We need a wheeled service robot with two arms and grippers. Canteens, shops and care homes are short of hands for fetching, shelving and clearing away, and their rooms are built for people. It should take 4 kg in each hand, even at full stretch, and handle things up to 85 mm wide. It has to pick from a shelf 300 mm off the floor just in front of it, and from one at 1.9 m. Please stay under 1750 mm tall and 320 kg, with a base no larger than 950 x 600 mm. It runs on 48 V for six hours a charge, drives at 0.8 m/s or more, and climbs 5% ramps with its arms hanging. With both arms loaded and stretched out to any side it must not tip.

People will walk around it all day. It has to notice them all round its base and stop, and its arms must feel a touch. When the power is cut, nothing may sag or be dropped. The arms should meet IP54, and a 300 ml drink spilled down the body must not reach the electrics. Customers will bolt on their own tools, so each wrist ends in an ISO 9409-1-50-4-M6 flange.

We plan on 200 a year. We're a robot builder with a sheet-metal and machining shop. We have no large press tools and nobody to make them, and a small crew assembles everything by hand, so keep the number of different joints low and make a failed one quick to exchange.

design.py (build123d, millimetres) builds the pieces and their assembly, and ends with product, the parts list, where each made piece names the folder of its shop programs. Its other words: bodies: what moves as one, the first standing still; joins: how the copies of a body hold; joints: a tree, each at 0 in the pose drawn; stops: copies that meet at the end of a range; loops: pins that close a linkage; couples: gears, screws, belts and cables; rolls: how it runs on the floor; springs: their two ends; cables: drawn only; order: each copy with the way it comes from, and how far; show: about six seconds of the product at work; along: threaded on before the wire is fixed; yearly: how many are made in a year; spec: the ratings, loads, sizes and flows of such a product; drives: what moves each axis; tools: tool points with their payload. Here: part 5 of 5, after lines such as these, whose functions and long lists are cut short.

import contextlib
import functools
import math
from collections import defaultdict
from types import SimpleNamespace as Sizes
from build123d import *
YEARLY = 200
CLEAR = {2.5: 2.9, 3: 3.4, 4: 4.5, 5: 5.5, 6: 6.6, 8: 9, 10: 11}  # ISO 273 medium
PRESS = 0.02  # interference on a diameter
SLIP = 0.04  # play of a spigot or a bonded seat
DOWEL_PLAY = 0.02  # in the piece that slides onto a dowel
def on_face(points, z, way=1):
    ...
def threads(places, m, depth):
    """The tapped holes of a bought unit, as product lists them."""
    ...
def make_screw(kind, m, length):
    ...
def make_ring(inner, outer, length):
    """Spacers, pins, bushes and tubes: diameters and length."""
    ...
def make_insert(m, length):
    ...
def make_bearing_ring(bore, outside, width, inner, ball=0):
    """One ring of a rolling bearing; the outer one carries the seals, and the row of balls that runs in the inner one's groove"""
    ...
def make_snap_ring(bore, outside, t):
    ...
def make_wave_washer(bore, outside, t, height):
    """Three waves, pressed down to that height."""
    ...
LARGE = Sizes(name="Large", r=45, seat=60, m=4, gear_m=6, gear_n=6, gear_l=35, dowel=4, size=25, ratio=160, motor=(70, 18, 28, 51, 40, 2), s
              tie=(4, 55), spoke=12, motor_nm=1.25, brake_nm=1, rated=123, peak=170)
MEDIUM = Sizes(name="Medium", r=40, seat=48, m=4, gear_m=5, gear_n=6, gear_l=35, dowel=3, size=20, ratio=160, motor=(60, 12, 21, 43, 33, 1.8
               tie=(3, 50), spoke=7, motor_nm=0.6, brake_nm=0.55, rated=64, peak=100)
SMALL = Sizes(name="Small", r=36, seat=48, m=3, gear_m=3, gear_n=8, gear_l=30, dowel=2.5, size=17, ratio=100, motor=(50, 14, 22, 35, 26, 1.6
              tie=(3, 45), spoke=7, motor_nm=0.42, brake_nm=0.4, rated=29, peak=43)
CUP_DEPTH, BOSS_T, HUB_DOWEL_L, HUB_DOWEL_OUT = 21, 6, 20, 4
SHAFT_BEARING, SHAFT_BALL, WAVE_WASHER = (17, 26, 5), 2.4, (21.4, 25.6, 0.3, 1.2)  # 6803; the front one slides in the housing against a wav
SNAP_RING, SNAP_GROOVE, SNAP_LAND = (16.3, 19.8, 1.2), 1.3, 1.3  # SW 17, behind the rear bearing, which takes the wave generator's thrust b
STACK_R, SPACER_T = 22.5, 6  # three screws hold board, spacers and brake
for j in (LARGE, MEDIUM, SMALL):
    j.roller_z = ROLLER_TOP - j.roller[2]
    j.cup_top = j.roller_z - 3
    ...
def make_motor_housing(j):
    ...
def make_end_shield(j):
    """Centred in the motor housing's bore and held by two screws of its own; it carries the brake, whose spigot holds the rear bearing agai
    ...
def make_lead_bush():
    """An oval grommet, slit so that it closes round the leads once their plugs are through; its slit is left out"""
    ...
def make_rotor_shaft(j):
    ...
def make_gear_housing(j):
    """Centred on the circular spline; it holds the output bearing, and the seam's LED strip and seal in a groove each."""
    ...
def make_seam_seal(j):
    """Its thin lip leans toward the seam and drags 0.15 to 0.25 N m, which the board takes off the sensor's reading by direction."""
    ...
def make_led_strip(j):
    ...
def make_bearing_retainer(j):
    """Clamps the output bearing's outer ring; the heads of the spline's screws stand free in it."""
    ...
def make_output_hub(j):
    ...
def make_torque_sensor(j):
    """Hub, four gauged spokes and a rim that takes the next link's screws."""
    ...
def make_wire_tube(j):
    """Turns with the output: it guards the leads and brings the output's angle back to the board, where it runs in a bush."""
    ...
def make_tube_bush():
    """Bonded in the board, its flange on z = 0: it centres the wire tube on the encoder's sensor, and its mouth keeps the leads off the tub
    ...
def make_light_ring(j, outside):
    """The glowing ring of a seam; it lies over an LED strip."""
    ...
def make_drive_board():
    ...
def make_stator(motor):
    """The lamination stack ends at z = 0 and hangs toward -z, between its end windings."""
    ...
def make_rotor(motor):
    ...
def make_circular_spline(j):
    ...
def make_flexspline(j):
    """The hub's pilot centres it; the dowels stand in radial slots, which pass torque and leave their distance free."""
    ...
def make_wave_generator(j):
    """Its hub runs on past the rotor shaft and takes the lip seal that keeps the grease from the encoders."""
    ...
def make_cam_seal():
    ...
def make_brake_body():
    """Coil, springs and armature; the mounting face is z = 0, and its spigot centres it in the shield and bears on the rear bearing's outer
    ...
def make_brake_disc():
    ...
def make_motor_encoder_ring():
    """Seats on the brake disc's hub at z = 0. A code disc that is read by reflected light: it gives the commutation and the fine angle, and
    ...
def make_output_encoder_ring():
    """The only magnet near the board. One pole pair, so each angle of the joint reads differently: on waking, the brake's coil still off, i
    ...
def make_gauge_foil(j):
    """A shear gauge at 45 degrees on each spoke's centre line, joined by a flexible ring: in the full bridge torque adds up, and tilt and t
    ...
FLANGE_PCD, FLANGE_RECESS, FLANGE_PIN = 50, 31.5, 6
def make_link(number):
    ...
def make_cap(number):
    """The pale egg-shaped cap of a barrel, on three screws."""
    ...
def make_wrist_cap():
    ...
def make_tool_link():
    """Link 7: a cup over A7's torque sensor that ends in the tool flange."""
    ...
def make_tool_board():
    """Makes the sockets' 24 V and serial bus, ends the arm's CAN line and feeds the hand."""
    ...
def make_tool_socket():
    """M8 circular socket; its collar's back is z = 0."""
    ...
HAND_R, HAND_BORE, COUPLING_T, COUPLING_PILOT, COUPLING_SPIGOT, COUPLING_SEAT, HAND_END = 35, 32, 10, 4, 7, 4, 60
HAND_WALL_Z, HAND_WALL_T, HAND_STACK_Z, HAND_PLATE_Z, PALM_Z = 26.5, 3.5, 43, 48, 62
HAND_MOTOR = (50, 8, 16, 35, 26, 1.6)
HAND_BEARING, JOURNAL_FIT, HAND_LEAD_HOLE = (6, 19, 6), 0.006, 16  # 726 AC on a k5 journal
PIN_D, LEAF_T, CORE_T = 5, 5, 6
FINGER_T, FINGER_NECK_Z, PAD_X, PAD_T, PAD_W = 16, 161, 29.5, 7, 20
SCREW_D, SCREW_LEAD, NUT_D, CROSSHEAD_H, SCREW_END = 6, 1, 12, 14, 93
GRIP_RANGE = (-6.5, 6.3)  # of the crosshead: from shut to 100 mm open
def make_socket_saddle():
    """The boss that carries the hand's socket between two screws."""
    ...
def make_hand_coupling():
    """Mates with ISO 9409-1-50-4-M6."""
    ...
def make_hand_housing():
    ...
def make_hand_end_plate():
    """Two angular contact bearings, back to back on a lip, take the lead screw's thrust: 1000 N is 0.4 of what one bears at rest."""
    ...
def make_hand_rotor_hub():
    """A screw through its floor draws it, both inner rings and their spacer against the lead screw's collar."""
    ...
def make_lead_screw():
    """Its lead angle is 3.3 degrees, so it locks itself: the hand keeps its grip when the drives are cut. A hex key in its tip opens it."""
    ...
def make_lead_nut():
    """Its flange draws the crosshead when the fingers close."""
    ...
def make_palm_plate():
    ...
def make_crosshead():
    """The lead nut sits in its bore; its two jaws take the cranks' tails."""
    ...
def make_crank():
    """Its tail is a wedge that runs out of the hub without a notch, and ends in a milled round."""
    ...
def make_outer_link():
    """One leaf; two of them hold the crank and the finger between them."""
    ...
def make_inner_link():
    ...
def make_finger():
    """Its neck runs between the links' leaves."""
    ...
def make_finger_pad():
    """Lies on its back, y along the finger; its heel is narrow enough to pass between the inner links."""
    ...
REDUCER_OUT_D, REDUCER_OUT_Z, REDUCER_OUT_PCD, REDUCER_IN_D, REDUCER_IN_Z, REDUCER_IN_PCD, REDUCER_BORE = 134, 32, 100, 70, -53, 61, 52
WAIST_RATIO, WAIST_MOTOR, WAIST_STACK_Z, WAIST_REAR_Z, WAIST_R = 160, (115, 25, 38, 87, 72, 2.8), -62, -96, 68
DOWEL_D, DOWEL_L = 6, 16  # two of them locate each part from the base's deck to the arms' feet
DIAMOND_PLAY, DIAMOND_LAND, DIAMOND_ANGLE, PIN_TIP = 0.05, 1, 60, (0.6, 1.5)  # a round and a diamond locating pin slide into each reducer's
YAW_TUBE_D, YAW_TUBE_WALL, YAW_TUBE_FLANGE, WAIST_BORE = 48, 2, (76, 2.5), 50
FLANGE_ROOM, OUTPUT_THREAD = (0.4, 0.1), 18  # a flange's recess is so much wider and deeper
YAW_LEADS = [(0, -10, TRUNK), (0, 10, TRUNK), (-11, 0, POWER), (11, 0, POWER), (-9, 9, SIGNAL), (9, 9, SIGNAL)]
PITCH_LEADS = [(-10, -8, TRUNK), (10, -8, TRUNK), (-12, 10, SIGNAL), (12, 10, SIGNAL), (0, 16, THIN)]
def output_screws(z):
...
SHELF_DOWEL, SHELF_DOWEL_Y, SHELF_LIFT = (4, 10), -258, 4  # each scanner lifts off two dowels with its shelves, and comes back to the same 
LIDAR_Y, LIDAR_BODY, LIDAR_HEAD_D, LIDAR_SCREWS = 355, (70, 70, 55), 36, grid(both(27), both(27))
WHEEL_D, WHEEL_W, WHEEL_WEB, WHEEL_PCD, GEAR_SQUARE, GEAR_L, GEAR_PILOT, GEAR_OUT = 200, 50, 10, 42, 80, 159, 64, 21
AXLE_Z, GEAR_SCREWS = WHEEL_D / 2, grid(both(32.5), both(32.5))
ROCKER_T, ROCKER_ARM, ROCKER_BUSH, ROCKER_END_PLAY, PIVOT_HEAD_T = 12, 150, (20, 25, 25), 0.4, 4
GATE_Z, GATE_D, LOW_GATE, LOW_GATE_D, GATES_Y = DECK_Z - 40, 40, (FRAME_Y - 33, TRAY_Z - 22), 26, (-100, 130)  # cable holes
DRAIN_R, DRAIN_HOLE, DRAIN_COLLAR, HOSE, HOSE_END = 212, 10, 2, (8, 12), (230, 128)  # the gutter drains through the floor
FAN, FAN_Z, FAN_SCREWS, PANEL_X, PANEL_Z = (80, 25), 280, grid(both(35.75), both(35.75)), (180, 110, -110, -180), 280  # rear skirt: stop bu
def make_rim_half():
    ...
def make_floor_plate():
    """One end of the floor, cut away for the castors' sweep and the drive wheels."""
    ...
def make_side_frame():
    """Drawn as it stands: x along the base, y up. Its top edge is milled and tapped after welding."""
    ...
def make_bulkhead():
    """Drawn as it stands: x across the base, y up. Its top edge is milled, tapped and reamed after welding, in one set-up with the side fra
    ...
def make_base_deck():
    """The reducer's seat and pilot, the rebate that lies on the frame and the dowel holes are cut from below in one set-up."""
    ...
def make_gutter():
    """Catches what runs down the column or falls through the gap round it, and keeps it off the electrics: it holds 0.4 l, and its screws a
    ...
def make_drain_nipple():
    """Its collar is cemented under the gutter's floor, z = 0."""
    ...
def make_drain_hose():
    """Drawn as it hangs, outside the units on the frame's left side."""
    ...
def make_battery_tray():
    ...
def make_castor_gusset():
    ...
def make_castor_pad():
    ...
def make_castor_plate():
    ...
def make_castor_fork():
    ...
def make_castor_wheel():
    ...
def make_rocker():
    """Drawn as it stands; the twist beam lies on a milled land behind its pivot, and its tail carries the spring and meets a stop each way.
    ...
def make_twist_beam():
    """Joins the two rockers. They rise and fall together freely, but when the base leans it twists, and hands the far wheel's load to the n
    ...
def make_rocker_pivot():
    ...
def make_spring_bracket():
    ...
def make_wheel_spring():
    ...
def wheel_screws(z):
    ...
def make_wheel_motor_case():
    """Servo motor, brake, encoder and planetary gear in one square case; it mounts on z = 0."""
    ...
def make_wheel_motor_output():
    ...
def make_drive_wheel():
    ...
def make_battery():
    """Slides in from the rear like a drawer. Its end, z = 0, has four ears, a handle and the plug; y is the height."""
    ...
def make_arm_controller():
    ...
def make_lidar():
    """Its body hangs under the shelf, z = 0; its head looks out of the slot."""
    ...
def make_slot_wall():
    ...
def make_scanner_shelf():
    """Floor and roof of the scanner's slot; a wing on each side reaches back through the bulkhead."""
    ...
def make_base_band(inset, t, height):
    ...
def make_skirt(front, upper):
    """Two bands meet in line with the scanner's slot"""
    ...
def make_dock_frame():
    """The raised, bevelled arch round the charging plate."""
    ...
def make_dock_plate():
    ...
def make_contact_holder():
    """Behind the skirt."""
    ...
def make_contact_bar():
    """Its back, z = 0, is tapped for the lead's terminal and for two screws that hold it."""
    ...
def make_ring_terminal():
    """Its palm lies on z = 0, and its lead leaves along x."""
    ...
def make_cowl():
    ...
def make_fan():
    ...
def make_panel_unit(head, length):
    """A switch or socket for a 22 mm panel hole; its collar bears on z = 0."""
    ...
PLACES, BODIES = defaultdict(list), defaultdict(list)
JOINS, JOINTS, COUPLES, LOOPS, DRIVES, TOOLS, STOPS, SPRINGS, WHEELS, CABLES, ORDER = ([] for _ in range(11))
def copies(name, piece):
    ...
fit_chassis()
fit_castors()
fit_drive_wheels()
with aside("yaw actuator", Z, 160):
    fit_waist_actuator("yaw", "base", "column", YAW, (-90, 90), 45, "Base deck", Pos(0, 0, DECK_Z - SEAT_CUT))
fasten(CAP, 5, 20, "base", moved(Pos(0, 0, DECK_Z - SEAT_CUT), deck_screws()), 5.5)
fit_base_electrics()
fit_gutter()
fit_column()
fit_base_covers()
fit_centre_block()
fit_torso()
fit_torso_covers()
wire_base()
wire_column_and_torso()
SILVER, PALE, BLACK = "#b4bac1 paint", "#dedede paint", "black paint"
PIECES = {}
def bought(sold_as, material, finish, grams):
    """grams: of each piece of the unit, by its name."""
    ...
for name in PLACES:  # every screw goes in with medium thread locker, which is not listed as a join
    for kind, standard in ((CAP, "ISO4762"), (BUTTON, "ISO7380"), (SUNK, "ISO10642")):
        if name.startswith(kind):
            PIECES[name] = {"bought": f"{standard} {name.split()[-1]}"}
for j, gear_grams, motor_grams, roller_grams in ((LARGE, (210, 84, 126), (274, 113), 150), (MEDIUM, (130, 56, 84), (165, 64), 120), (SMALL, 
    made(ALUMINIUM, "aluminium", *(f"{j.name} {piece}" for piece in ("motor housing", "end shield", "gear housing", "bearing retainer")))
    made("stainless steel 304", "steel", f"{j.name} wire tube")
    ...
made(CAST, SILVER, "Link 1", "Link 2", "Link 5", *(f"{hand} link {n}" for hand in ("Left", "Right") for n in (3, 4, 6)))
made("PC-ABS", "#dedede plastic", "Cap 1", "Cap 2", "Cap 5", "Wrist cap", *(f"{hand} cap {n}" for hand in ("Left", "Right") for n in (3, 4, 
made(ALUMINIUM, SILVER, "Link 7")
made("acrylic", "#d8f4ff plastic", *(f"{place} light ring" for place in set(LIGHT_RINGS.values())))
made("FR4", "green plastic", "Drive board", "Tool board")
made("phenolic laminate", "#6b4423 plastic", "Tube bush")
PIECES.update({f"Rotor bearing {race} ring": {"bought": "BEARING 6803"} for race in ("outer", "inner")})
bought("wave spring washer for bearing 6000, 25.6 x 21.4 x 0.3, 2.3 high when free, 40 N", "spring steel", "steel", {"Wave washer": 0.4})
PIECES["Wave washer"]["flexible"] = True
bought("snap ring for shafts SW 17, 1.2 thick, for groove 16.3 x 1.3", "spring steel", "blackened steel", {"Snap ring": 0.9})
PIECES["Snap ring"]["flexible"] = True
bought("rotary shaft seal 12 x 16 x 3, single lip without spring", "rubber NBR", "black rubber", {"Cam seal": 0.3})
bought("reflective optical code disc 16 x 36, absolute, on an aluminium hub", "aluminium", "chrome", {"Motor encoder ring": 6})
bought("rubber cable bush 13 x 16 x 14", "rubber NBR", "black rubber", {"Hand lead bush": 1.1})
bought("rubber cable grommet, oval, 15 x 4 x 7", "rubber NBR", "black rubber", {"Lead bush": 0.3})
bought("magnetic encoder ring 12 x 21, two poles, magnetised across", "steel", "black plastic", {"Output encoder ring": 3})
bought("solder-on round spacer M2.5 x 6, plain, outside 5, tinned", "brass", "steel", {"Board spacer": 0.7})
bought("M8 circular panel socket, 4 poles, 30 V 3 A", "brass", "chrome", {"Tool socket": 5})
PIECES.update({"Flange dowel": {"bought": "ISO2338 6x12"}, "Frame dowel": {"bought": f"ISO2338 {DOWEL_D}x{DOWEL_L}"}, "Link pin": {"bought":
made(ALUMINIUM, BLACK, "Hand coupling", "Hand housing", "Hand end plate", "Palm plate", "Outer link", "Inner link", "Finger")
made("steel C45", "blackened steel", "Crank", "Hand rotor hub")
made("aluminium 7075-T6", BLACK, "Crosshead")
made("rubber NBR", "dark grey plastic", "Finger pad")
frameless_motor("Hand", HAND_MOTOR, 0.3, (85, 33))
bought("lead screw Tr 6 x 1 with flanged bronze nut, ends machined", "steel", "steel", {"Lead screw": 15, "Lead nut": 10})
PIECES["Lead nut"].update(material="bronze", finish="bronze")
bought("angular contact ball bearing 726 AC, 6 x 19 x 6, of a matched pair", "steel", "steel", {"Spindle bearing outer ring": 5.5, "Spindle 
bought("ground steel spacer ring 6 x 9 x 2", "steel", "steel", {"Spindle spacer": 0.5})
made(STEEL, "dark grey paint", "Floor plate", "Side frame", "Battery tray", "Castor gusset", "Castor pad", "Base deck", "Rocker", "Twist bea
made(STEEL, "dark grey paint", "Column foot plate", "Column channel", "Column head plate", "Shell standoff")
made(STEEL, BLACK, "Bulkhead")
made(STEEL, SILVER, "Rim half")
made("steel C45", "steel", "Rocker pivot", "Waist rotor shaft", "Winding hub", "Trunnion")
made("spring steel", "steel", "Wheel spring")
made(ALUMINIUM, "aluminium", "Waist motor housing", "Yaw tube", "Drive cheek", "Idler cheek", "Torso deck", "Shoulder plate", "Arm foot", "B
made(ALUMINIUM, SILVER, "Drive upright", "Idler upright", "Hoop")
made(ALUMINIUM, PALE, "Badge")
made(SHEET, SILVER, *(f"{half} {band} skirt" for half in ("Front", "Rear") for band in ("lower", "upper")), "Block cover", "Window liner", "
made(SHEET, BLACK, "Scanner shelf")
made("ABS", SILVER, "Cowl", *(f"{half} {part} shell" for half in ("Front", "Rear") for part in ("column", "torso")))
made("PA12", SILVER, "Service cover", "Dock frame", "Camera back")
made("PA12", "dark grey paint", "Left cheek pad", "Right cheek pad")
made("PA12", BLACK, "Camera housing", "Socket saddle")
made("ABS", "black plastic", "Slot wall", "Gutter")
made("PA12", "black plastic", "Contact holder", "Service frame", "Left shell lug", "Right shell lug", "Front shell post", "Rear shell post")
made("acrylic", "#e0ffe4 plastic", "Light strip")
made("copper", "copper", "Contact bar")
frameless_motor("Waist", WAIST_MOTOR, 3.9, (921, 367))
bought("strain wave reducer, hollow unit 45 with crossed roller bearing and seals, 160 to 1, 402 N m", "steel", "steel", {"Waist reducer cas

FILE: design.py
for shape, play in (("Round", DOWEL_PLAY), ("Diamond", DIAMOND_PLAY)):
    bought(f"hardened locating pin, shank {DOWEL_D} p6 x {DOWEL_L / 2:g}, {shape.lower()} head {DOWEL_D - play:g} x {DOWEL_L / 2:g}", "steel", "steel", {f"{shape} locating pin": 3})
bought("spring-applied hollow brake 136 x 20, 24 V 20 W, 10 N m", "steel", "blackened steel", {"Waist brake body": 1150, "Waist brake disc": 200})
bought("hollow absolute encoder, bore 72, multi-turn, 19 bit, 5 V", "aluminium", "black plastic", {"Waist encoder head": 90, "Waist encoder ring": 50})
bought("ball bearing 61816, 80 x 100 x 10", "steel", "steel", {"Pitch bearing outer ring": 100, "Pitch bearing inner ring": 50})
bought("swivel castor, top plate 77 x 67, 75 x 37 polyurethane, 120 kg", "steel", BLACK, {"Castor plate": 220, "Castor fork": 210, "Castor wheel": 260})
bought("servo gearmotor 48 V 400 W with brake and encoder, planetary 25 to 1, 30 N m", "steel", BLACK, {"Wheel motor case": 3900, "Wheel motor output": 500})
bought("drive wheel 200 x 50, polyurethane on aluminium, 300 kg", "polyurethane", "black rubber", {"Drive wheel": 2100})
bought("sintered bronze bush 20 x 25 x 25", "bronze", "bronze", {"Rocker bush": 30})
for name, (sold_as, grams) in {"Frame bush": ("cable bush 35 x 40 x 10", 4), "Low frame bush": ("cable bush 21 x 26 x 10", 2), "Shoulder bush": ("cable bush 31 x 36 x 12", 4),
                               "Yaw cable grip": ("multiple cable grommet 44 x 12", 19), "Pitch cable grip": ("multiple cable grommet 64 x 12", 44)}.items():
    bought(f"rubber {sold_as}", "rubber NBR", "black rubber", {name: grams})
bought("hose nipple 8 mm with collar, to be cemented", "ABS", "black plastic", {"Drain nipple": 1.2})
bought("drain hose 8 x 12", "silicone", "clear", {"Drain hose": 34})
PIECES["Drain hose"]["tube"] = HOSE[1]
bought("bare ring terminal 6 mm2, M5", "copper, tinned", "tin", {"Ring terminal": 2.2})
PIECES["Shelf dowel"] = {"bought": "ISO2338 {}x{}".format(*SHELF_DOWEL)}
bought("aluminium round spacer M4 x 29, plain, outside 8", "aluminium", BLACK, {"Shelf spacer": 3})
bought("lithium-ion battery 48 V 68 Ah with protection board and thermistors, drawer type", "steel", BLACK, {"Battery": 27000})
bought("arm controller, 48 V 500 W in, CAN FD master with 120 ohm end, separate logic supply, two-channel safe output", "aluminium", "dark grey paint", {"Arm controller": 6000})
bought("safety laser scanner, 270 degrees, 24 V 4 W", "aluminium", "#30343a plastic", {"Lidar": 350})
bought("depth camera 90 x 25 x 25, GMSL2 with power over its coaxial lead, 12 V 2 W", "aluminium", "black plastic", {"Depth camera": 72})
bought("pressure-sensitive safety edge 12 x 10, self-adhesive, 24 V, 8.2 kohm end, trips at 25 N, 4 mm overtravel", "rubber EPDM", "#8d9296 rubber", {"Sensing edge": 25})
bought("rubber blind grommet for a hole of 16", "rubber EPDM", "#b4bac1 rubber", {"Key plug": 1})
bought("rubber sealing frame 252 x 211 x 8, cut from sheet to order", "rubber EPDM", "black rubber", {"Gap strip": 19})
PIECES["Gap strip"]["flexible"] = True
bought("loudspeaker 76 mm, 4 ohm 5 W", "steel", "black plastic", {"Loudspeaker": 90})
bought("LED tape 10 mm, RGB, 24 V 12 W", "polyimide", "white plastic", {"LED tape": 35})
bought("axial fan 80 x 80 x 25, 24 V 2 W, 64 m3/h", "PBT", "black plastic", {"Fan": 80})
bought("emergency stop button 22 mm, 40 mm head, twist release", "PA6", "red plastic", {"Stop button": 28})
bought("contact block 2 NC with fixing ring, 24 V 6 A", "PA6", "black plastic", {"Stop contacts": 30})
bought("key switch 22 mm, 24 V 3 A", "brass", "chrome", {"Power switch": 45})
bought("push button 22 mm, momentary, 2 NO, 24 V 3 A", "brass", "yellow plastic", {"Release button": 35})
bought("charging socket 22 mm, 60 V 30 A", "brass", "black plastic", {"Charge socket": 45})
bought("panel nut M22 x 1.5", "brass", "chrome", {"Panel nut": 10})
for name, sold_as in {"Servo drive": "servo drive 48 V, 30 A, 60 A peak, 24 V logic by EtherCAT P, safe stop 1, safely limited speed and safe torque off, brake output", "Converter": "DC converter 48 V to 24 V, 350 W",
                      "Safety controller": "safety controller 24 V, category 3, PL d, with timed outputs and an input for a sensing edge", "Contactor": "DC contactor 48 V 100 A, coil 24 V",
                      "Power distributor": "power distributor 58 V: contactor 100 A and pre-charge relay with 22 ohm 25 W, coils 24 V, seven fuses 15 A, return bar",
                      "Fuse holder": "fuse block 58 V: 60 A, 40 A, 15 A and two of 5 A, with return stud", "Computer": "fanless computer 24 V 60 W with Wi-Fi and GMSL2 input",
                      "Charge relay": "charge relay 58 V 40 A: two inputs, each with fuse and ideal diode, two-pole contactor that closes on a charger's voltage",
                      "Branch fuses": "fuse block 32 V: 7.5 A, 3 A and three of 1 A, with return bar",
                      "Brake chopper": "brake chopper 58 V with resistor, 50 W, 2 kW peak"}.items():
    bought(sold_as, "aluminium", "dark grey paint", {name: CASES[name][3]})
PIECES.update({name: {"bought": name.upper().replace("X", "x")} for name in PLACES if name.startswith("Insert")})


def panel_thread(male, start, end):
    return [{"male": male, "d": 22, "pitch": 1.5, "from": [0, 0, start], "to": [0, 0, end]}]


for name, tapped in {
    "Waist reducer output": threads(output_screws(REDUCER_OUT_Z), 8, OUTPUT_THREAD), "Waist reducer input": threads(input_screws(REDUCER_IN_Z), 4, 8),
    "Wheel motor case": threads(on_face(GEAR_SCREWS, 0), 6, 13), "Wheel motor output": threads(wheel_screws(GEAR_OUT), 6, 12),
    "Lidar": threads(on_face(LIDAR_SCREWS, 0), 4, 9),
    "Fan": threads(on_face(FAN_SCREWS, 0), 4, FAN[1]),  # the screws form their own thread in its frame
    "Stop button": panel_thread(True, -13, -0.5), "Stop contacts": panel_thread(False, 0, -11), "Panel nut": panel_thread(False, 0, 5),
    "Lead screw": threads(on_face([(0, 0)], HAND_WALL_Z, -1), 3, 7.5), **{unit: panel_thread(True, -35, -0.5) for unit in ("Power switch", "Release button", "Charge socket")},
}.items():
    PIECES[name]["threads"] = tapped


READY, PICK, PLACE = (-30, 5, -10, 50, -5, -10, 0), (-35, 5, 0, 55, 0, -45, 45), (-15, 5, -10, 85, 5, -55, -60)


def scene(seconds, roll, arm, grip, yaw=0, pitch=0):
    move = {"roll": roll, "yaw": yaw, "pitch": pitch, "left rocker": 0, "right rocker": 0}
    for name, side in (("Left", 1), ("Right", -1)):
        move.update({f"{name} A{number}": side * angle for number, angle in enumerate(arm, 1)}, **{f"{name} grip": grip})
    return {"move": move, "seconds": seconds}


if __name__ == "__main__":
    assembly = Compound(children=[
        *copies("Floor plate", make_floor_plate()),  # Floor plate
        *copies("Side frame", make_side_frame()),  # Side frame
        *copies("Battery tray", make_battery_tray()),  # Battery tray
        *copies("Rim half", make_rim_half()),  # Rim half
        *copies("Bulkhead", make_bulkhead()),  # Bulkhead
        *copies("Castor gusset", make_castor_gusset()),  # Castor gusset
        *copies("Castor pad", make_castor_pad()),  # Castor pad
        *copies("Shelf dowel", make_ring(0, *SHELF_DOWEL)),  # Shelf dowel
        *copies("Frame bush", make_ring(GATE_D - 5, GATE_D - SLIP, FRAME_T)),  # Frame bush
        *copies("Low frame bush", make_ring(LOW_GATE_D - 5, LOW_GATE_D - SLIP, FRAME_T)),  # Low frame bush
        *copies("Castor plate", make_castor_plate()),  # Castor plate
        *copies("Castor fork", make_castor_fork()),  # Castor fork
        *copies("Castor wheel", make_castor_wheel()),  # Castor wheel
        *copies("Rocker", make_rocker()),  # Rocker
        *copies("Rocker bush", make_ring(ROCKER_BUSH[0], ROCKER_BUSH[1] + 2 * PRESS, ROCKER_BUSH[2])),  # Rocker bush
        *copies("Wheel motor case", make_wheel_motor_case()),  # Wheel motor case
        *copies("Wheel motor output", make_wheel_motor_output()),  # Wheel motor output
        *copies("Rocker pivot", make_rocker_pivot()),  # Rocker pivot
        *copies("Wheel spring", make_wheel_spring()),  # Wheel spring
        *copies("Spring bracket", make_spring_bracket()),  # Spring bracket
        *copies("Twist beam", make_twist_beam()),  # Twist beam
        *copies("Drive wheel", make_drive_wheel()),  # Drive wheel
        *copies("Waist reducer input", make_waist_reducer_input()),  # Waist reducer input
        *copies("Waist reducer output", make_waist_reducer_output()),  # Waist reducer output
        *copies("Waist reducer case", make_waist_reducer_case()),  # Waist reducer case
        *copies("Frame dowel", make_ring(0, DOWEL_D, DOWEL_L)),  # Frame dowel
        *copies("Round locating pin", make_locating_pin(diamond=False)),  # Round locating pin
        *copies("Diamond locating pin", make_locating_pin(diamond=True)),  # Diamond locating pin
        *copies("Waist rotor shaft", make_waist_rotor_shaft()),  # Waist rotor shaft
        *copies("Waist rotor", make_rotor(WAIST_MOTOR)),  # Waist rotor
        *copies("Waist motor housing", make_waist_motor_housing()),  # Waist motor housing
        *copies("Waist stator", make_stator(WAIST_MOTOR)),  # Waist stator
        *copies("Waist brake body", make_waist_brake_body()),  # Waist brake body
        *copies("Waist brake disc", make_waist_brake_disc()),  # Waist brake disc
        *copies("Waist encoder head", make_waist_encoder_head()),  # Waist encoder head
        *copies("Waist encoder ring", make_ring(WAIST_MOTOR[4], WAIST_MOTOR[4] + 16, 6)),  # Waist encoder ring
        *copies("Base deck", make_base_deck()),  # Base deck
        *copies("Battery", make_battery()),  # Battery
        *copies("Servo drive", make_case("Servo drive")),  # Servo drive
        *copies("Converter", make_case("Converter")),  # Converter
        *copies("Safety controller", make_case("Safety controller")),  # Safety controller
        *copies("Contactor", make_case("Contactor")),  # Contactor
        *copies("Power distributor", make_case("Power distributor")),  # Power distributor
        *copies("Fuse holder", make_case("Fuse holder")),  # Fuse holder
        *copies("Charge relay", make_case("Charge relay")),  # Charge relay
        *copies("Brake chopper", make_case("Brake chopper")),  # Brake chopper
        *copies("Branch fuses", make_case("Branch fuses")),  # Branch fuses
        *copies("Scanner shelf", make_scanner_shelf()),  # Scanner shelf
        *copies("Lidar", make_lidar()),  # Lidar
        *copies("Slot wall", make_slot_wall()),  # Slot wall
        *copies("Shelf spacer", make_ring(CLEAR[4], 8, SLOT_H)),  # Shelf spacer
        *copies("Arm controller", make_arm_controller()),  # Arm controller
        *copies("Gutter", make_gutter()),  # Gutter
        *copies("Drain nipple", make_drain_nipple()),  # Drain nipple
        *copies("Drain hose", make_drain_hose()),  # Drain hose
        *copies("Column foot plate", make_column_foot_plate()),  # Column foot plate
        *copies("Column channel", make_column_channel()),  # Column channel
        *copies("Column head plate", make_column_head_plate()),  # Column head plate
        *copies("Shell standoff", make_shell_standoff()),  # Shell standoff
        *copies("Yaw tube", make_yaw_tube()),  # Yaw tube
        *copies("Yaw cable grip", make_cable_grip(YAW_TUBE_D - 2 * YAW_TUBE_WALL, YAW_LEADS)),  # Yaw cable grip
        *copies("Front lower skirt", make_skirt(front=True, upper=False)),  # Front lower skirt
        *copies("Contact holder", make_contact_holder()),  # Contact holder
        *copies("Insert M4x6", make_insert(4, 6)),  # Insert M4x6
        *copies("Contact bar", make_contact_bar()),  # Contact bar
        *copies("Ring terminal", make_ring_terminal()),  # Ring terminal
        *copies("Dock frame", make_dock_frame()),  # Dock frame
        *copies("Dock plate", make_dock_plate()),  # Dock plate
        *copies("Front upper skirt", make_skirt(front=True, upper=True)),  # Front upper skirt
        *copies("Light strip", make_base_band(0, LIGHT_T, LIGHT_H)),  # Light strip
        *copies("LED tape", make_base_band(LIGHT_T, LED_TAPE[1], LED_TAPE[0])),  # LED tape
        *copies("Rear lower skirt", make_skirt(front=False, upper=False)),  # Rear lower skirt
        *copies("Rear upper skirt", make_skirt(front=False, upper=True)),  # Rear upper skirt
        *copies("Fan", make_fan()),  # Fan
        *copies("Stop button", make_stop_button()),  # Stop button
        *copies("Stop contacts", make_stop_contacts()),  # Stop contacts
        *copies("Charge socket", make_panel_unit(8, 35)),  # Charge socket
        *copies("Panel nut", make_ring(22, 29, 5)),  # Panel nut
        *copies("Release button", make_panel_unit(10, 35)),  # Release button
        *copies("Power switch", make_panel_unit(16, 35)),  # Power switch
        *copies("Cowl", make_cowl()),  # Cowl
        *copies("Winding hub", make_winding_hub()),  # Winding hub
        *copies("Drive upright", make_upright(driven=True)),  # Drive upright
        *copies("Idler upright", make_upright(driven=False)),  # Idler upright
        *copies("Pitch bearing outer ring", make_bearing_ring(*PITCH_BEARING, False)),  # Pitch bearing outer ring
        *copies("Pitch bearing inner ring", make_bearing_ring(*PITCH_BEARING, True)),  # Pitch bearing inner ring
        *copies("Block cover", make_block_cover()),  # Block cover
        *copies("Gap strip", make_gap_strip()),  # Gap strip
        *copies("Computer", make_case("Computer")),  # Computer
        *copies("Front column shell", make_column_shell(front=True)),  # Front column shell
        *copies("Service frame", make_service_frame()),  # Service frame
        *copies("Insert M3x4", make_insert(3, 4)),  # Insert M3x4
        *copies("Rear column shell", make_column_shell(front=False)),  # Rear column shell
        *copies("Service cover", make_service_cover()),  # Service cover

        *copies("Drive cheek", make_cheek_plate(driven=True)),  # Drive cheek
        *copies("Idler cheek", make_cheek_plate(driven=False)),  # Idler cheek
        *copies("Trunnion", make_trunnion()),  # Trunnion
        *copies("Pitch cable grip", make_cable_grip(TRUNNION_BORE, PITCH_LEADS)),  # Pitch cable grip
        *copies("Torso deck", make_torso_deck()),  # Torso deck
        *copies("Shoulder plate", make_shoulder_plate()),  # Shoulder plate
        *copies("Shoulder bush", make_ring(CABLE_GATE_D - 5, CABLE_GATE_D - SLIP, SHOULDER_T)),  # Shoulder bush
        *copies("Arm foot", make_arm_foot()),  # Arm foot
        *copies("Large motor housing", make_motor_housing(LARGE)),  # Large motor housing
        *copies("Large stator", make_stator(LARGE.motor)),  # Large stator
        *copies("Rotor bearing outer ring", make_bearing_ring(*SHAFT_BEARING, False, SHAFT_BALL)),  # Rotor bearing outer ring
        *copies("Rotor bearing inner ring", make_bearing_ring(*SHAFT_BEARING, True, SHAFT_BALL)),  # Rotor bearing inner ring
        *copies("Large rotor shaft", make_rotor_shaft(LARGE)),  # Large rotor shaft
        *copies("Large rotor", make_rotor(LARGE.motor)),  # Large rotor
        *copies("Large end shield", make_end_shield(LARGE)),  # Large end shield
        *copies("Wave washer", make_wave_washer(*WAVE_WASHER)),  # Wave washer
        *copies("Snap ring", make_snap_ring(*SNAP_RING)),  # Snap ring
        *copies("Lead bush", make_lead_bush()),  # Lead bush
        *copies("Brake body", make_brake_body()),  # Brake body
        *copies("Brake disc", make_brake_disc()),  # Brake disc
        *copies("Motor encoder ring", make_motor_encoder_ring()),  # Motor encoder ring
        *copies("Large wave generator", make_wave_generator(LARGE)),  # Large wave generator
        *copies("Cam seal", make_cam_seal()),  # Cam seal
        *copies("Large flexspline", make_flexspline(LARGE)),  # Large flexspline
        *copies("Large circular spline", make_circular_spline(LARGE)),  # Large circular spline
        *copies("Large gear housing", make_gear_housing(LARGE)),  # Large gear housing
        *copies("Shoulder light ring", make_light_ring(LARGE, 99)),  # Shoulder light ring
        *copies("Large LED strip", make_led_strip(LARGE)),  # Large LED strip
        *copies("Large seam seal", make_seam_seal(LARGE)),  # Large seam seal
        *copies("Large roller bearing outer ring", make_bearing_ring(*LARGE.roller, False)),  # Large roller bearing outer ring
        *copies("Large roller bearing inner ring", make_bearing_ring(*LARGE.roller, True)),  # Large roller bearing inner ring
        *copies("Large output hub", make_output_hub(LARGE)),  # Large output hub
        *copies("Large hub dowel", make_ring(0, LARGE.dowel, HUB_DOWEL_L)),  # Large hub dowel
        *copies("Large bearing retainer", make_bearing_retainer(LARGE)),  # Large bearing retainer
        *copies("Large torque sensor", make_torque_sensor(LARGE)),  # Large torque sensor
        *copies("Large gauge foil", make_gauge_foil(LARGE)),  # Large gauge foil
        *copies("Large wire tube", make_wire_tube(LARGE)),  # Large wire tube
        *copies("Output encoder ring", make_output_encoder_ring()),  # Output encoder ring
        *copies("Board spacer", make_ring(2.7, 5, SPACER_T)),  # Board spacer
        *copies("Drive board", make_drive_board()),  # Drive board
        *copies("Tube bush", make_tube_bush()),  # Tube bush
        *copies("Link 1", make_link(1)),  # Link 1
        *copies("Link 2", make_link(2)),  # Link 2
        *copies("Cap 1", make_cap(1)),  # Cap 1
        *copies("Cap 2", make_cap(2)),  # Cap 2
        *copies("Medium motor housing", make_motor_housing(MEDIUM)),  # Medium motor housing
        *copies("Medium stator", make_stator(MEDIUM.motor)),  # Medium stator
        *copies("Medium rotor shaft", make_rotor_shaft(MEDIUM)),  # Medium rotor shaft
        *copies("Medium rotor", make_rotor(MEDIUM.motor)),  # Medium rotor
        *copies("Medium end shield", make_end_shield(MEDIUM)),  # Medium end shield
        *copies("Medium brake body", make_brake_body()),  # Medium brake body
        *copies("Medium brake disc", make_brake_disc()),  # Medium brake disc
        *copies("Medium wave generator", make_wave_generator(MEDIUM)),  # Medium wave generator
        *copies("Medium flexspline", make_flexspline(MEDIUM)),  # Medium flexspline
        *copies("Medium circular spline", make_circular_spline(MEDIUM)),  # Medium circular spline
        *copies("Medium gear housing", make_gear_housing(MEDIUM)),  # Medium gear housing
        *copies("Elbow light ring", make_light_ring(MEDIUM, 87.5)),  # Elbow light ring
        *copies("Medium LED strip", make_led_strip(MEDIUM)),  # Medium LED strip
        *copies("Medium seam seal", make_seam_seal(MEDIUM)),  # Medium seam seal
        *copies("Medium roller bearing outer ring", make_bearing_ring(*MEDIUM.roller, False)),  # Medium roller bearing outer ring
        *copies("Medium roller bearing inner ring", make_bearing_ring(*MEDIUM.roller, True)),  # Medium roller bearing inner ring
        *copies("Medium output hub", make_output_hub(MEDIUM)),  # Medium output hub
        *copies("Medium hub dowel", make_ring(0, MEDIUM.dowel, HUB_DOWEL_L)),  # Medium hub dowel
        *copies("Medium bearing retainer", make_bearing_retainer(MEDIUM)),  # Medium bearing retainer
        *copies("Medium torque sensor", make_torque_sensor(MEDIUM)),  # Medium torque sensor
        *copies("Medium gauge foil", make_gauge_foil(MEDIUM)),  # Medium gauge foil
        *copies("Medium wire tube", make_wire_tube(MEDIUM)),  # Medium wire tube
        *copies("Left link 3", make_link(3)),  # Left link 3
        *copies("Left link 4", make_link(4)),  # Left link 4
        *copies("Left cap 3", make_cap(3)),  # Left cap 3
        *copies("Left cap 4", make_cap(4)),  # Left cap 4
        *copies("Small motor housing", make_motor_housing(SMALL)),  # Small motor housing
        *copies("Small stator", make_stator(SMALL.motor)),  # Small stator
        *copies("Small rotor shaft", make_rotor_shaft(SMALL)),  # Small rotor shaft
        *copies("Small rotor", make_rotor(SMALL.motor)),  # Small rotor
        *copies("Small end shield", make_end_shield(SMALL)),  # Small end shield
        *copies("Small brake body", make_brake_body()),  # Small brake body
        *copies("Small brake disc", make_brake_disc()),  # Small brake disc
        *copies("Small wave generator", make_wave_generator(SMALL)),  # Small wave generator
        *copies("Small flexspline", make_flexspline(SMALL)),  # Small flexspline
        *copies("Small circular spline", make_circular_spline(SMALL)),  # Small circular spline
        *copies("Small gear housing", make_gear_housing(SMALL)),  # Small gear housing
        *copies("Forearm light ring", make_light_ring(SMALL, 88)),  # Forearm light ring
        *copies("Small LED strip", make_led_strip(SMALL)),  # Small LED strip
        *copies("Small seam seal", make_seam_seal(SMALL)),  # Small seam seal
        *copies("Small roller bearing outer ring", make_bearing_ring(*SMALL.roller, False)),  # Small roller bearing outer ring
        *copies("Small roller bearing inner ring", make_bearing_ring(*SMALL.roller, True)),  # Small roller bearing inner ring
        *copies("Small output hub", make_output_hub(SMALL)),  # Small output hub
        *copies("Small hub dowel", make_ring(0, SMALL.dowel, HUB_DOWEL_L)),  # Small hub dowel
        *copies("Small bearing retainer", make_bearing_retainer(SMALL)),  # Small bearing retainer
        *copies("Small torque sensor", make_torque_sensor(SMALL)),  # Small torque sensor
        *copies("Small gauge foil", make_gauge_foil(SMALL)),  # Small gauge foil
        *copies("Small wire tube", make_wire_tube(SMALL)),  # Small wire tube
        *copies("Link 5", make_link(5)),  # Link 5
        *copies("Wrist light ring", make_light_ring(SMALL, 82)),  # Wrist light ring
        *copies("Left link 6", make_link(6)),  # Left link 6
        *copies("Cap 5", make_cap(5)),  # Cap 5
        *copies("Left cap 6", make_cap(6)),  # Left cap 6
        *copies("Wrist cap", make_wrist_cap()),  # Wrist cap
        *copies("Link 7", make_tool_link()),  # Link 7
        *copies("Tool board", make_tool_board()),  # Tool board
        *copies("Tool socket", make_tool_socket()),  # Tool socket
        *copies("Flange dowel", make_ring(0, FLANGE_PIN, 12)),  # Flange dowel
        *copies("Hand coupling", make_hand_coupling()),  # Hand coupling
        *copies("Hand lead bush", make_ring(HAND_LEAD_HOLE - 3, HAND_LEAD_HOLE - SLIP, COUPLING_PILOT + COUPLING_T)),  # Hand lead bush
        *copies("Hand housing", make_hand_housing()),  # Hand housing
        *copies("Hand stator", make_stator(HAND_MOTOR)),  # Hand stator
        *copies("Socket saddle", make_socket_saddle()),  # Socket saddle
        *copies("Hand end plate", make_hand_end_plate()),  # Hand end plate
        *copies("Spindle bearing outer ring", make_bearing_ring(*HAND_BEARING, False)),  # Spindle bearing outer ring
        *copies("Spindle bearing inner ring", make_bearing_ring(*HAND_BEARING, True)),  # Spindle bearing inner ring
        *copies("Spindle spacer", make_ring(SCREW_D + 0.1, 9, PALM_Z - HAND_PLATE_Z - 2 * HAND_BEARING[2])),  # Spindle spacer
        *copies("Lead screw", make_lead_screw()),  # Lead screw
        *copies("Lead nut", make_lead_nut()),  # Lead nut
        *copies("Crosshead", make_crosshead()),  # Crosshead
        *copies("Hand rotor hub", make_hand_rotor_hub()),  # Hand rotor hub
        *copies("Hand rotor", make_rotor(HAND_MOTOR)),  # Hand rotor
        *copies("Palm plate", make_palm_plate()),  # Palm plate
        *copies("Outer link", make_outer_link()),  # Outer link
        *copies("Inner link", make_inner_link()),  # Inner link
        *copies("Crank", make_crank()),  # Crank
        *copies("Finger", make_finger()),  # Finger
        *copies("Finger pad", make_finger_pad()),  # Finger pad
        *copies("Link pin", make_ring(0, PIN_D, FINGER_T)),  # Link pin
        *copies("Palm pin", make_ring(0, PIN_D, 28)),  # Palm pin
        *copies("Right link 3", make_link(3, right=True)),  # Right link 3
        *copies("Right link 4", make_link(4, right=True)),  # Right link 4
        *copies("Right cap 3", make_cap(3, right=True)),  # Right cap 3
        *copies("Right cap 4", make_cap(4, right=True)),  # Right cap 4
        *copies("Right link 6", make_link(6, right=True)),  # Right link 6
        *copies("Right cap 6", make_cap(6, right=True)),  # Right cap 6
        *copies("Window liner", make_window_liner()),  # Window liner
        *copies("Sensing edge", make_sensing_edge()),  # Sensing edge
        *copies("Top plate", make_top_plate()),  # Top plate
        *copies("Hoop post", make_hoop_post()),  # Hoop post
        *copies("Back plate", make_back_plate()),  # Back plate
        *copies("Front torso shell", make_torso_shell(front=True)),  # Front torso shell
        *copies("Left shell lug", make_shell_lug()),  # Left shell lug
        *copies("Right shell lug", make_shell_lug(right=True)),  # Right shell lug
        *copies("Front shell post", make_shell_post(front=True)),  # Front shell post
        *copies("Insert M5x8", make_insert(5, 8)),  # Insert M5x8
        *copies("Badge", make_badge()),  # Badge
        *copies("Loudspeaker", make_loudspeaker()),  # Loudspeaker
        *copies("Left cheek pad", make_cheek_pad()),  # Left cheek pad
        *copies("Right cheek pad", make_cheek_pad(right=True)),  # Right cheek pad
        *copies("Rear torso shell", make_torso_shell(front=False)),  # Rear torso shell
        *copies("Rear shell post", make_shell_post(front=False)),  # Rear shell post
        *copies("Key plug", make_key_plug()),  # Key plug
        *copies("Hoop", make_hoop()),  # Hoop
        *copies("Camera housing", make_camera_housing(front=True)),  # Camera housing
        *copies("Depth camera", make_depth_camera()),  # Depth camera
        *copies("Camera back", make_camera_housing(front=False)),  # Camera back
        *copies("Button screw M3x5", make_screw("ISO7380", 3, 5)),  # Button screw M3x5
        *copies("Button screw M4x8", make_screw("ISO7380", 4, 8)),  # Button screw M4x8
        *copies("Button screw M4x12", make_screw("ISO7380", 4, 12)),  # Button screw M4x12
        *copies("Button screw M5x10", make_screw("ISO7380", 5, 10)),  # Button screw M5x10
        *copies("Button screw M8x12", make_screw("ISO7380", 8, 12)),  # Button screw M8x12
        *copies("Cap screw M2.5x8", make_screw("ISO4762", 2.5, 8)),  # Cap screw M2.5x8
        *copies("Cap screw M2.5x10", make_screw("ISO4762", 2.5, 10)),  # Cap screw M2.5x10
        *copies("Cap screw M2.5x12", make_screw("ISO4762", 2.5, 12)),  # Cap screw M2.5x12
        *copies("Cap screw M2.5x25", make_screw("ISO4762", 2.5, 25)),  # Cap screw M2.5x25
        *copies("Cap screw M3x10", make_screw("ISO4762", 3, 10)),  # Cap screw M3x10
        *copies("Cap screw M3x12", make_screw("ISO4762", 3, 12)),  # Cap screw M3x12
        *copies("Cap screw M3x16", make_screw("ISO4762", 3, 16)),  # Cap screw M3x16
        *copies("Cap screw M3x20", make_screw("ISO4762", 3, 20)),  # Cap screw M3x20
        *copies("Cap screw M3x25", make_screw("ISO4762", 3, 25)),  # Cap screw M3x25
        *copies("Cap screw M3x30", make_screw("ISO4762", 3, 30)),  # Cap screw M3x30
        *copies("Cap screw M3x45", make_screw("ISO4762", 3, 45)),  # Cap screw M3x45
        *copies("Cap screw M3x50", make_screw("ISO4762", 3, 50)),  # Cap screw M3x50
        *copies("Cap screw M4x6", make_screw("ISO4762", 4, 6)),  # Cap screw M4x6
        *copies("Cap screw M4x8", make_screw("ISO4762", 4, 8)),  # Cap screw M4x8
        *copies("Cap screw M4x16", make_screw("ISO4762", 4, 16)),  # Cap screw M4x16
        *copies("Cap screw M4x20", make_screw("ISO4762", 4, 20)),  # Cap screw M4x20
        *copies("Cap screw M4x35", make_screw("ISO4762", 4, 35)),  # Cap screw M4x35
        *copies("Cap screw M4x40", make_screw("ISO4762", 4, 40)),  # Cap screw M4x40
        *copies("Cap screw M4x45", make_screw("ISO4762", 4, 45)),  # Cap screw M4x45
        *copies("Cap screw M4x55", make_screw("ISO4762", 4, 55)),  # Cap screw M4x55
        *copies("Cap screw M5x10", make_screw("ISO4762", 5, 10)),  # Cap screw M5x10
        *copies("Cap screw M5x20", make_screw("ISO4762", 5, 20)),  # Cap screw M5x20
        *copies("Cap screw M5x35", make_screw("ISO4762", 5, 35)),  # Cap screw M5x35
        *copies("Cap screw M5x40", make_screw("ISO4762", 5, 40)),  # Cap screw M5x40
        *copies("Cap screw M6x12", make_screw("ISO4762", 6, 12)),  # Cap screw M6x12
        *copies("Cap screw M6x20", make_screw("ISO4762", 6, 20)),  # Cap screw M6x20
        *copies("Cap screw M6x25", make_screw("ISO4762", 6, 25)),  # Cap screw M6x25
        *copies("Cap screw M6x35", make_screw("ISO4762", 6, 35)),  # Cap screw M6x35
        *copies("Cap screw M8x20", make_screw("ISO4762", 8, 20)),  # Cap screw M8x20
        *copies("Cap screw M8x25", make_screw("ISO4762", 8, 25)),  # Cap screw M8x25
        *copies("Cap screw M8x30", make_screw("ISO4762", 8, 30)),  # Cap screw M8x30
        *copies("Cap screw M10x40", make_screw("ISO4762", 10, 40)),  # Cap screw M10x40
        *copies("Sunk screw M3x6", make_screw("ISO10642", 3, 6)),  # Sunk screw M3x6
        *copies("Sunk screw M3x8", make_screw("ISO10642", 3, 8)),  # Sunk screw M3x8
        *copies("Sunk screw M3x10", make_screw("ISO10642", 3, 10)),  # Sunk screw M3x10
        *copies("Sunk screw M4x8", make_screw("ISO10642", 4, 8)),  # Sunk screw M4x8
        *copies("Sunk screw M4x10", make_screw("ISO10642", 4, 10)),  # Sunk screw M4x10
        *copies("Sunk screw M4x12", make_screw("ISO10642", 4, 12)),  # Sunk screw M4x12
    ])

product = {
    "name": "Dual-arm mobile service robot",
    "yearly": YEARLY,
    "pieces": PIECES,
    "bodies": dict(BODIES),
    "joins": JOINS,
    "joints": JOINTS,
    "stops": STOPS,
    "loops": LOOPS,
    "couples": COUPLES,
    "springs": SPRINGS,
    "drives": DRIVES,
    "tools": TOOLS,
    "rolls": {"along": [0, -1, 0], "wheels": WHEELS},
    # 48 V, 60 A: battery (woken by the key switch), main fuse, contactor, and the distributor's own contactor in series, on a red core of 16 mm2;
    #   a black one returns from the distributor's bar to the battery. The safety controller closes the first contactor, then the distributor's pre-charge relay,
    #   and the second contactor once the drives' capacitors are charged; a stop opens all three.
    # Charging, 30 A, on a red and a black core of 6 mm2 all the way: from the dock's bars, by ring terminals, and from the rear socket to the charge relay;
    #   from it the red one goes through the 40 A fuse to the battery, the black one to the distributor's return bar.
    #   Its diodes and open contactor leave bars and socket dead until a charger's voltage stands on them.
    # 48 V, 15 A, seven fused branches, each a two-core lead of 1.5 mm2: two wheel drives, yaw drive, pitch drive, two arm controllers (500 W each),
    #   and the brake chopper. Each drive has an orange lead to its motor, and a thinner one to its 24 V brake and its encoder.
    # 48 V, 5 A, ahead of the contactors: a lead to each arm controller, which passes it on as LOGIC (always on) and SAFE (through its two-channel output).
    # Arms: a trunk from each controller through the yaw tube and the trunnion to A1's board; then two leads from board to board through each wire tube,
    #   to the tool board and the hand's. Black: 48 V, limited to 10 A, on four cores of 0.5 mm2. Green: LOGIC, SAFE and the CAN FD pair.
    #   Each board drives its motor (red, 10 A peak), its brake (blue) and its LED strip (flat tail), and reads its code disc, its magnet ring and its torque gauges (white).
    #   The gauges' gain is 201: the joints' peak torques give 1.1 V at most of the 1.6 V there is, which leaves room for the bridge's offset.
    #   LOGIC feeds processor, encoders and LEDs; SAFE alone feeds the gate driver and the brake coil.
    # 24 V, 1 A, fused, and RS-485: the tool board feeds the wrist's and the hand's sockets (grey). It also ends the CAN line with 120 ohm.
    # 24 V, 14 A: the converter, on its own 15 A fuse ahead of the contactors, feeds the branch fuses alone, on 1.5 mm2. From them: the computer (7.5 A, 1.5 mm2),
    #   the safety controller with its lidars and contactor coils (3 A, 0.5 mm2), each light strip and the fan (1 A each, 0.25 mm2).
    # 12 V, 0.2 A: the computer feeds the camera through the hoop, on a coaxial lead whose MMCX plug passes the post; it also drives the loudspeaker.
    # Field bus, green, with 24 V for each drive's logic and brake: computer, pitch drive, yaw drive, both wheel drives, safety controller, both arm controllers.
    # Stop: both stop buttons and both lidars go to the safety controller on two channels, and so does the waist's sensing edge, by the torso's button (yellow).
    #   Past 65 degrees, where the window closes to under 28 mm, the torso bows on only while the lidars see nobody in reach, and at a safely limited 10 degrees a second:
    #   the gap then closes 2 mm in the time to stop, half the edge's overtravel. The drives ramp down into the battery or the chopper;
    #   after 0.5 s it drops the contactors and SAFE, every brake closes at rest, and the hands' lead screws hold what they grip. Logic and bus stay on.
    # Release: while the button on the rear skirt is held, the contactors stay open and the wheels', the yaw's and the chosen arm joints' brakes lift,
    #   the motors shorted so that nothing falls fast. The pitch stays braked, so that the torso cannot fall; a hexagon key through the plug in its left side winds it up.
    # The leads of the rear skirt's buttons, socket and fan end in plugs. With both rear skirts off, the scanner lifts out whole, and the battery draws out behind it.
    "cables": CABLES,
    "order": ORDER,
    "show": [
        scene(1.4, roll=400, arm=READY, grip=0),
        scene(1.2, roll=400, pitch=35, arm=PICK, grip=GRIP_RANGE[1]),
        scene(0.5, roll=400, pitch=35, arm=PICK, grip=GRIP_RANGE[0]),
        scene(1.5, roll=400, yaw=60, arm=PLACE, grip=GRIP_RANGE[0]),
        scene(0.5, roll=400, yaw=60, arm=PLACE, grip=GRIP_RANGE[1]),
        scene(1.2, roll=0, arm=READY, grip=0),
        scene(1, roll=0, arm=(0,) * 7, grip=0),
    ],
    "spec": {"size": [None, 800, 1585], "grams": 281000, "volts": 48, "run_hours": 6},  # it climbs slopes of 5% with torso upright and arms hanging
}
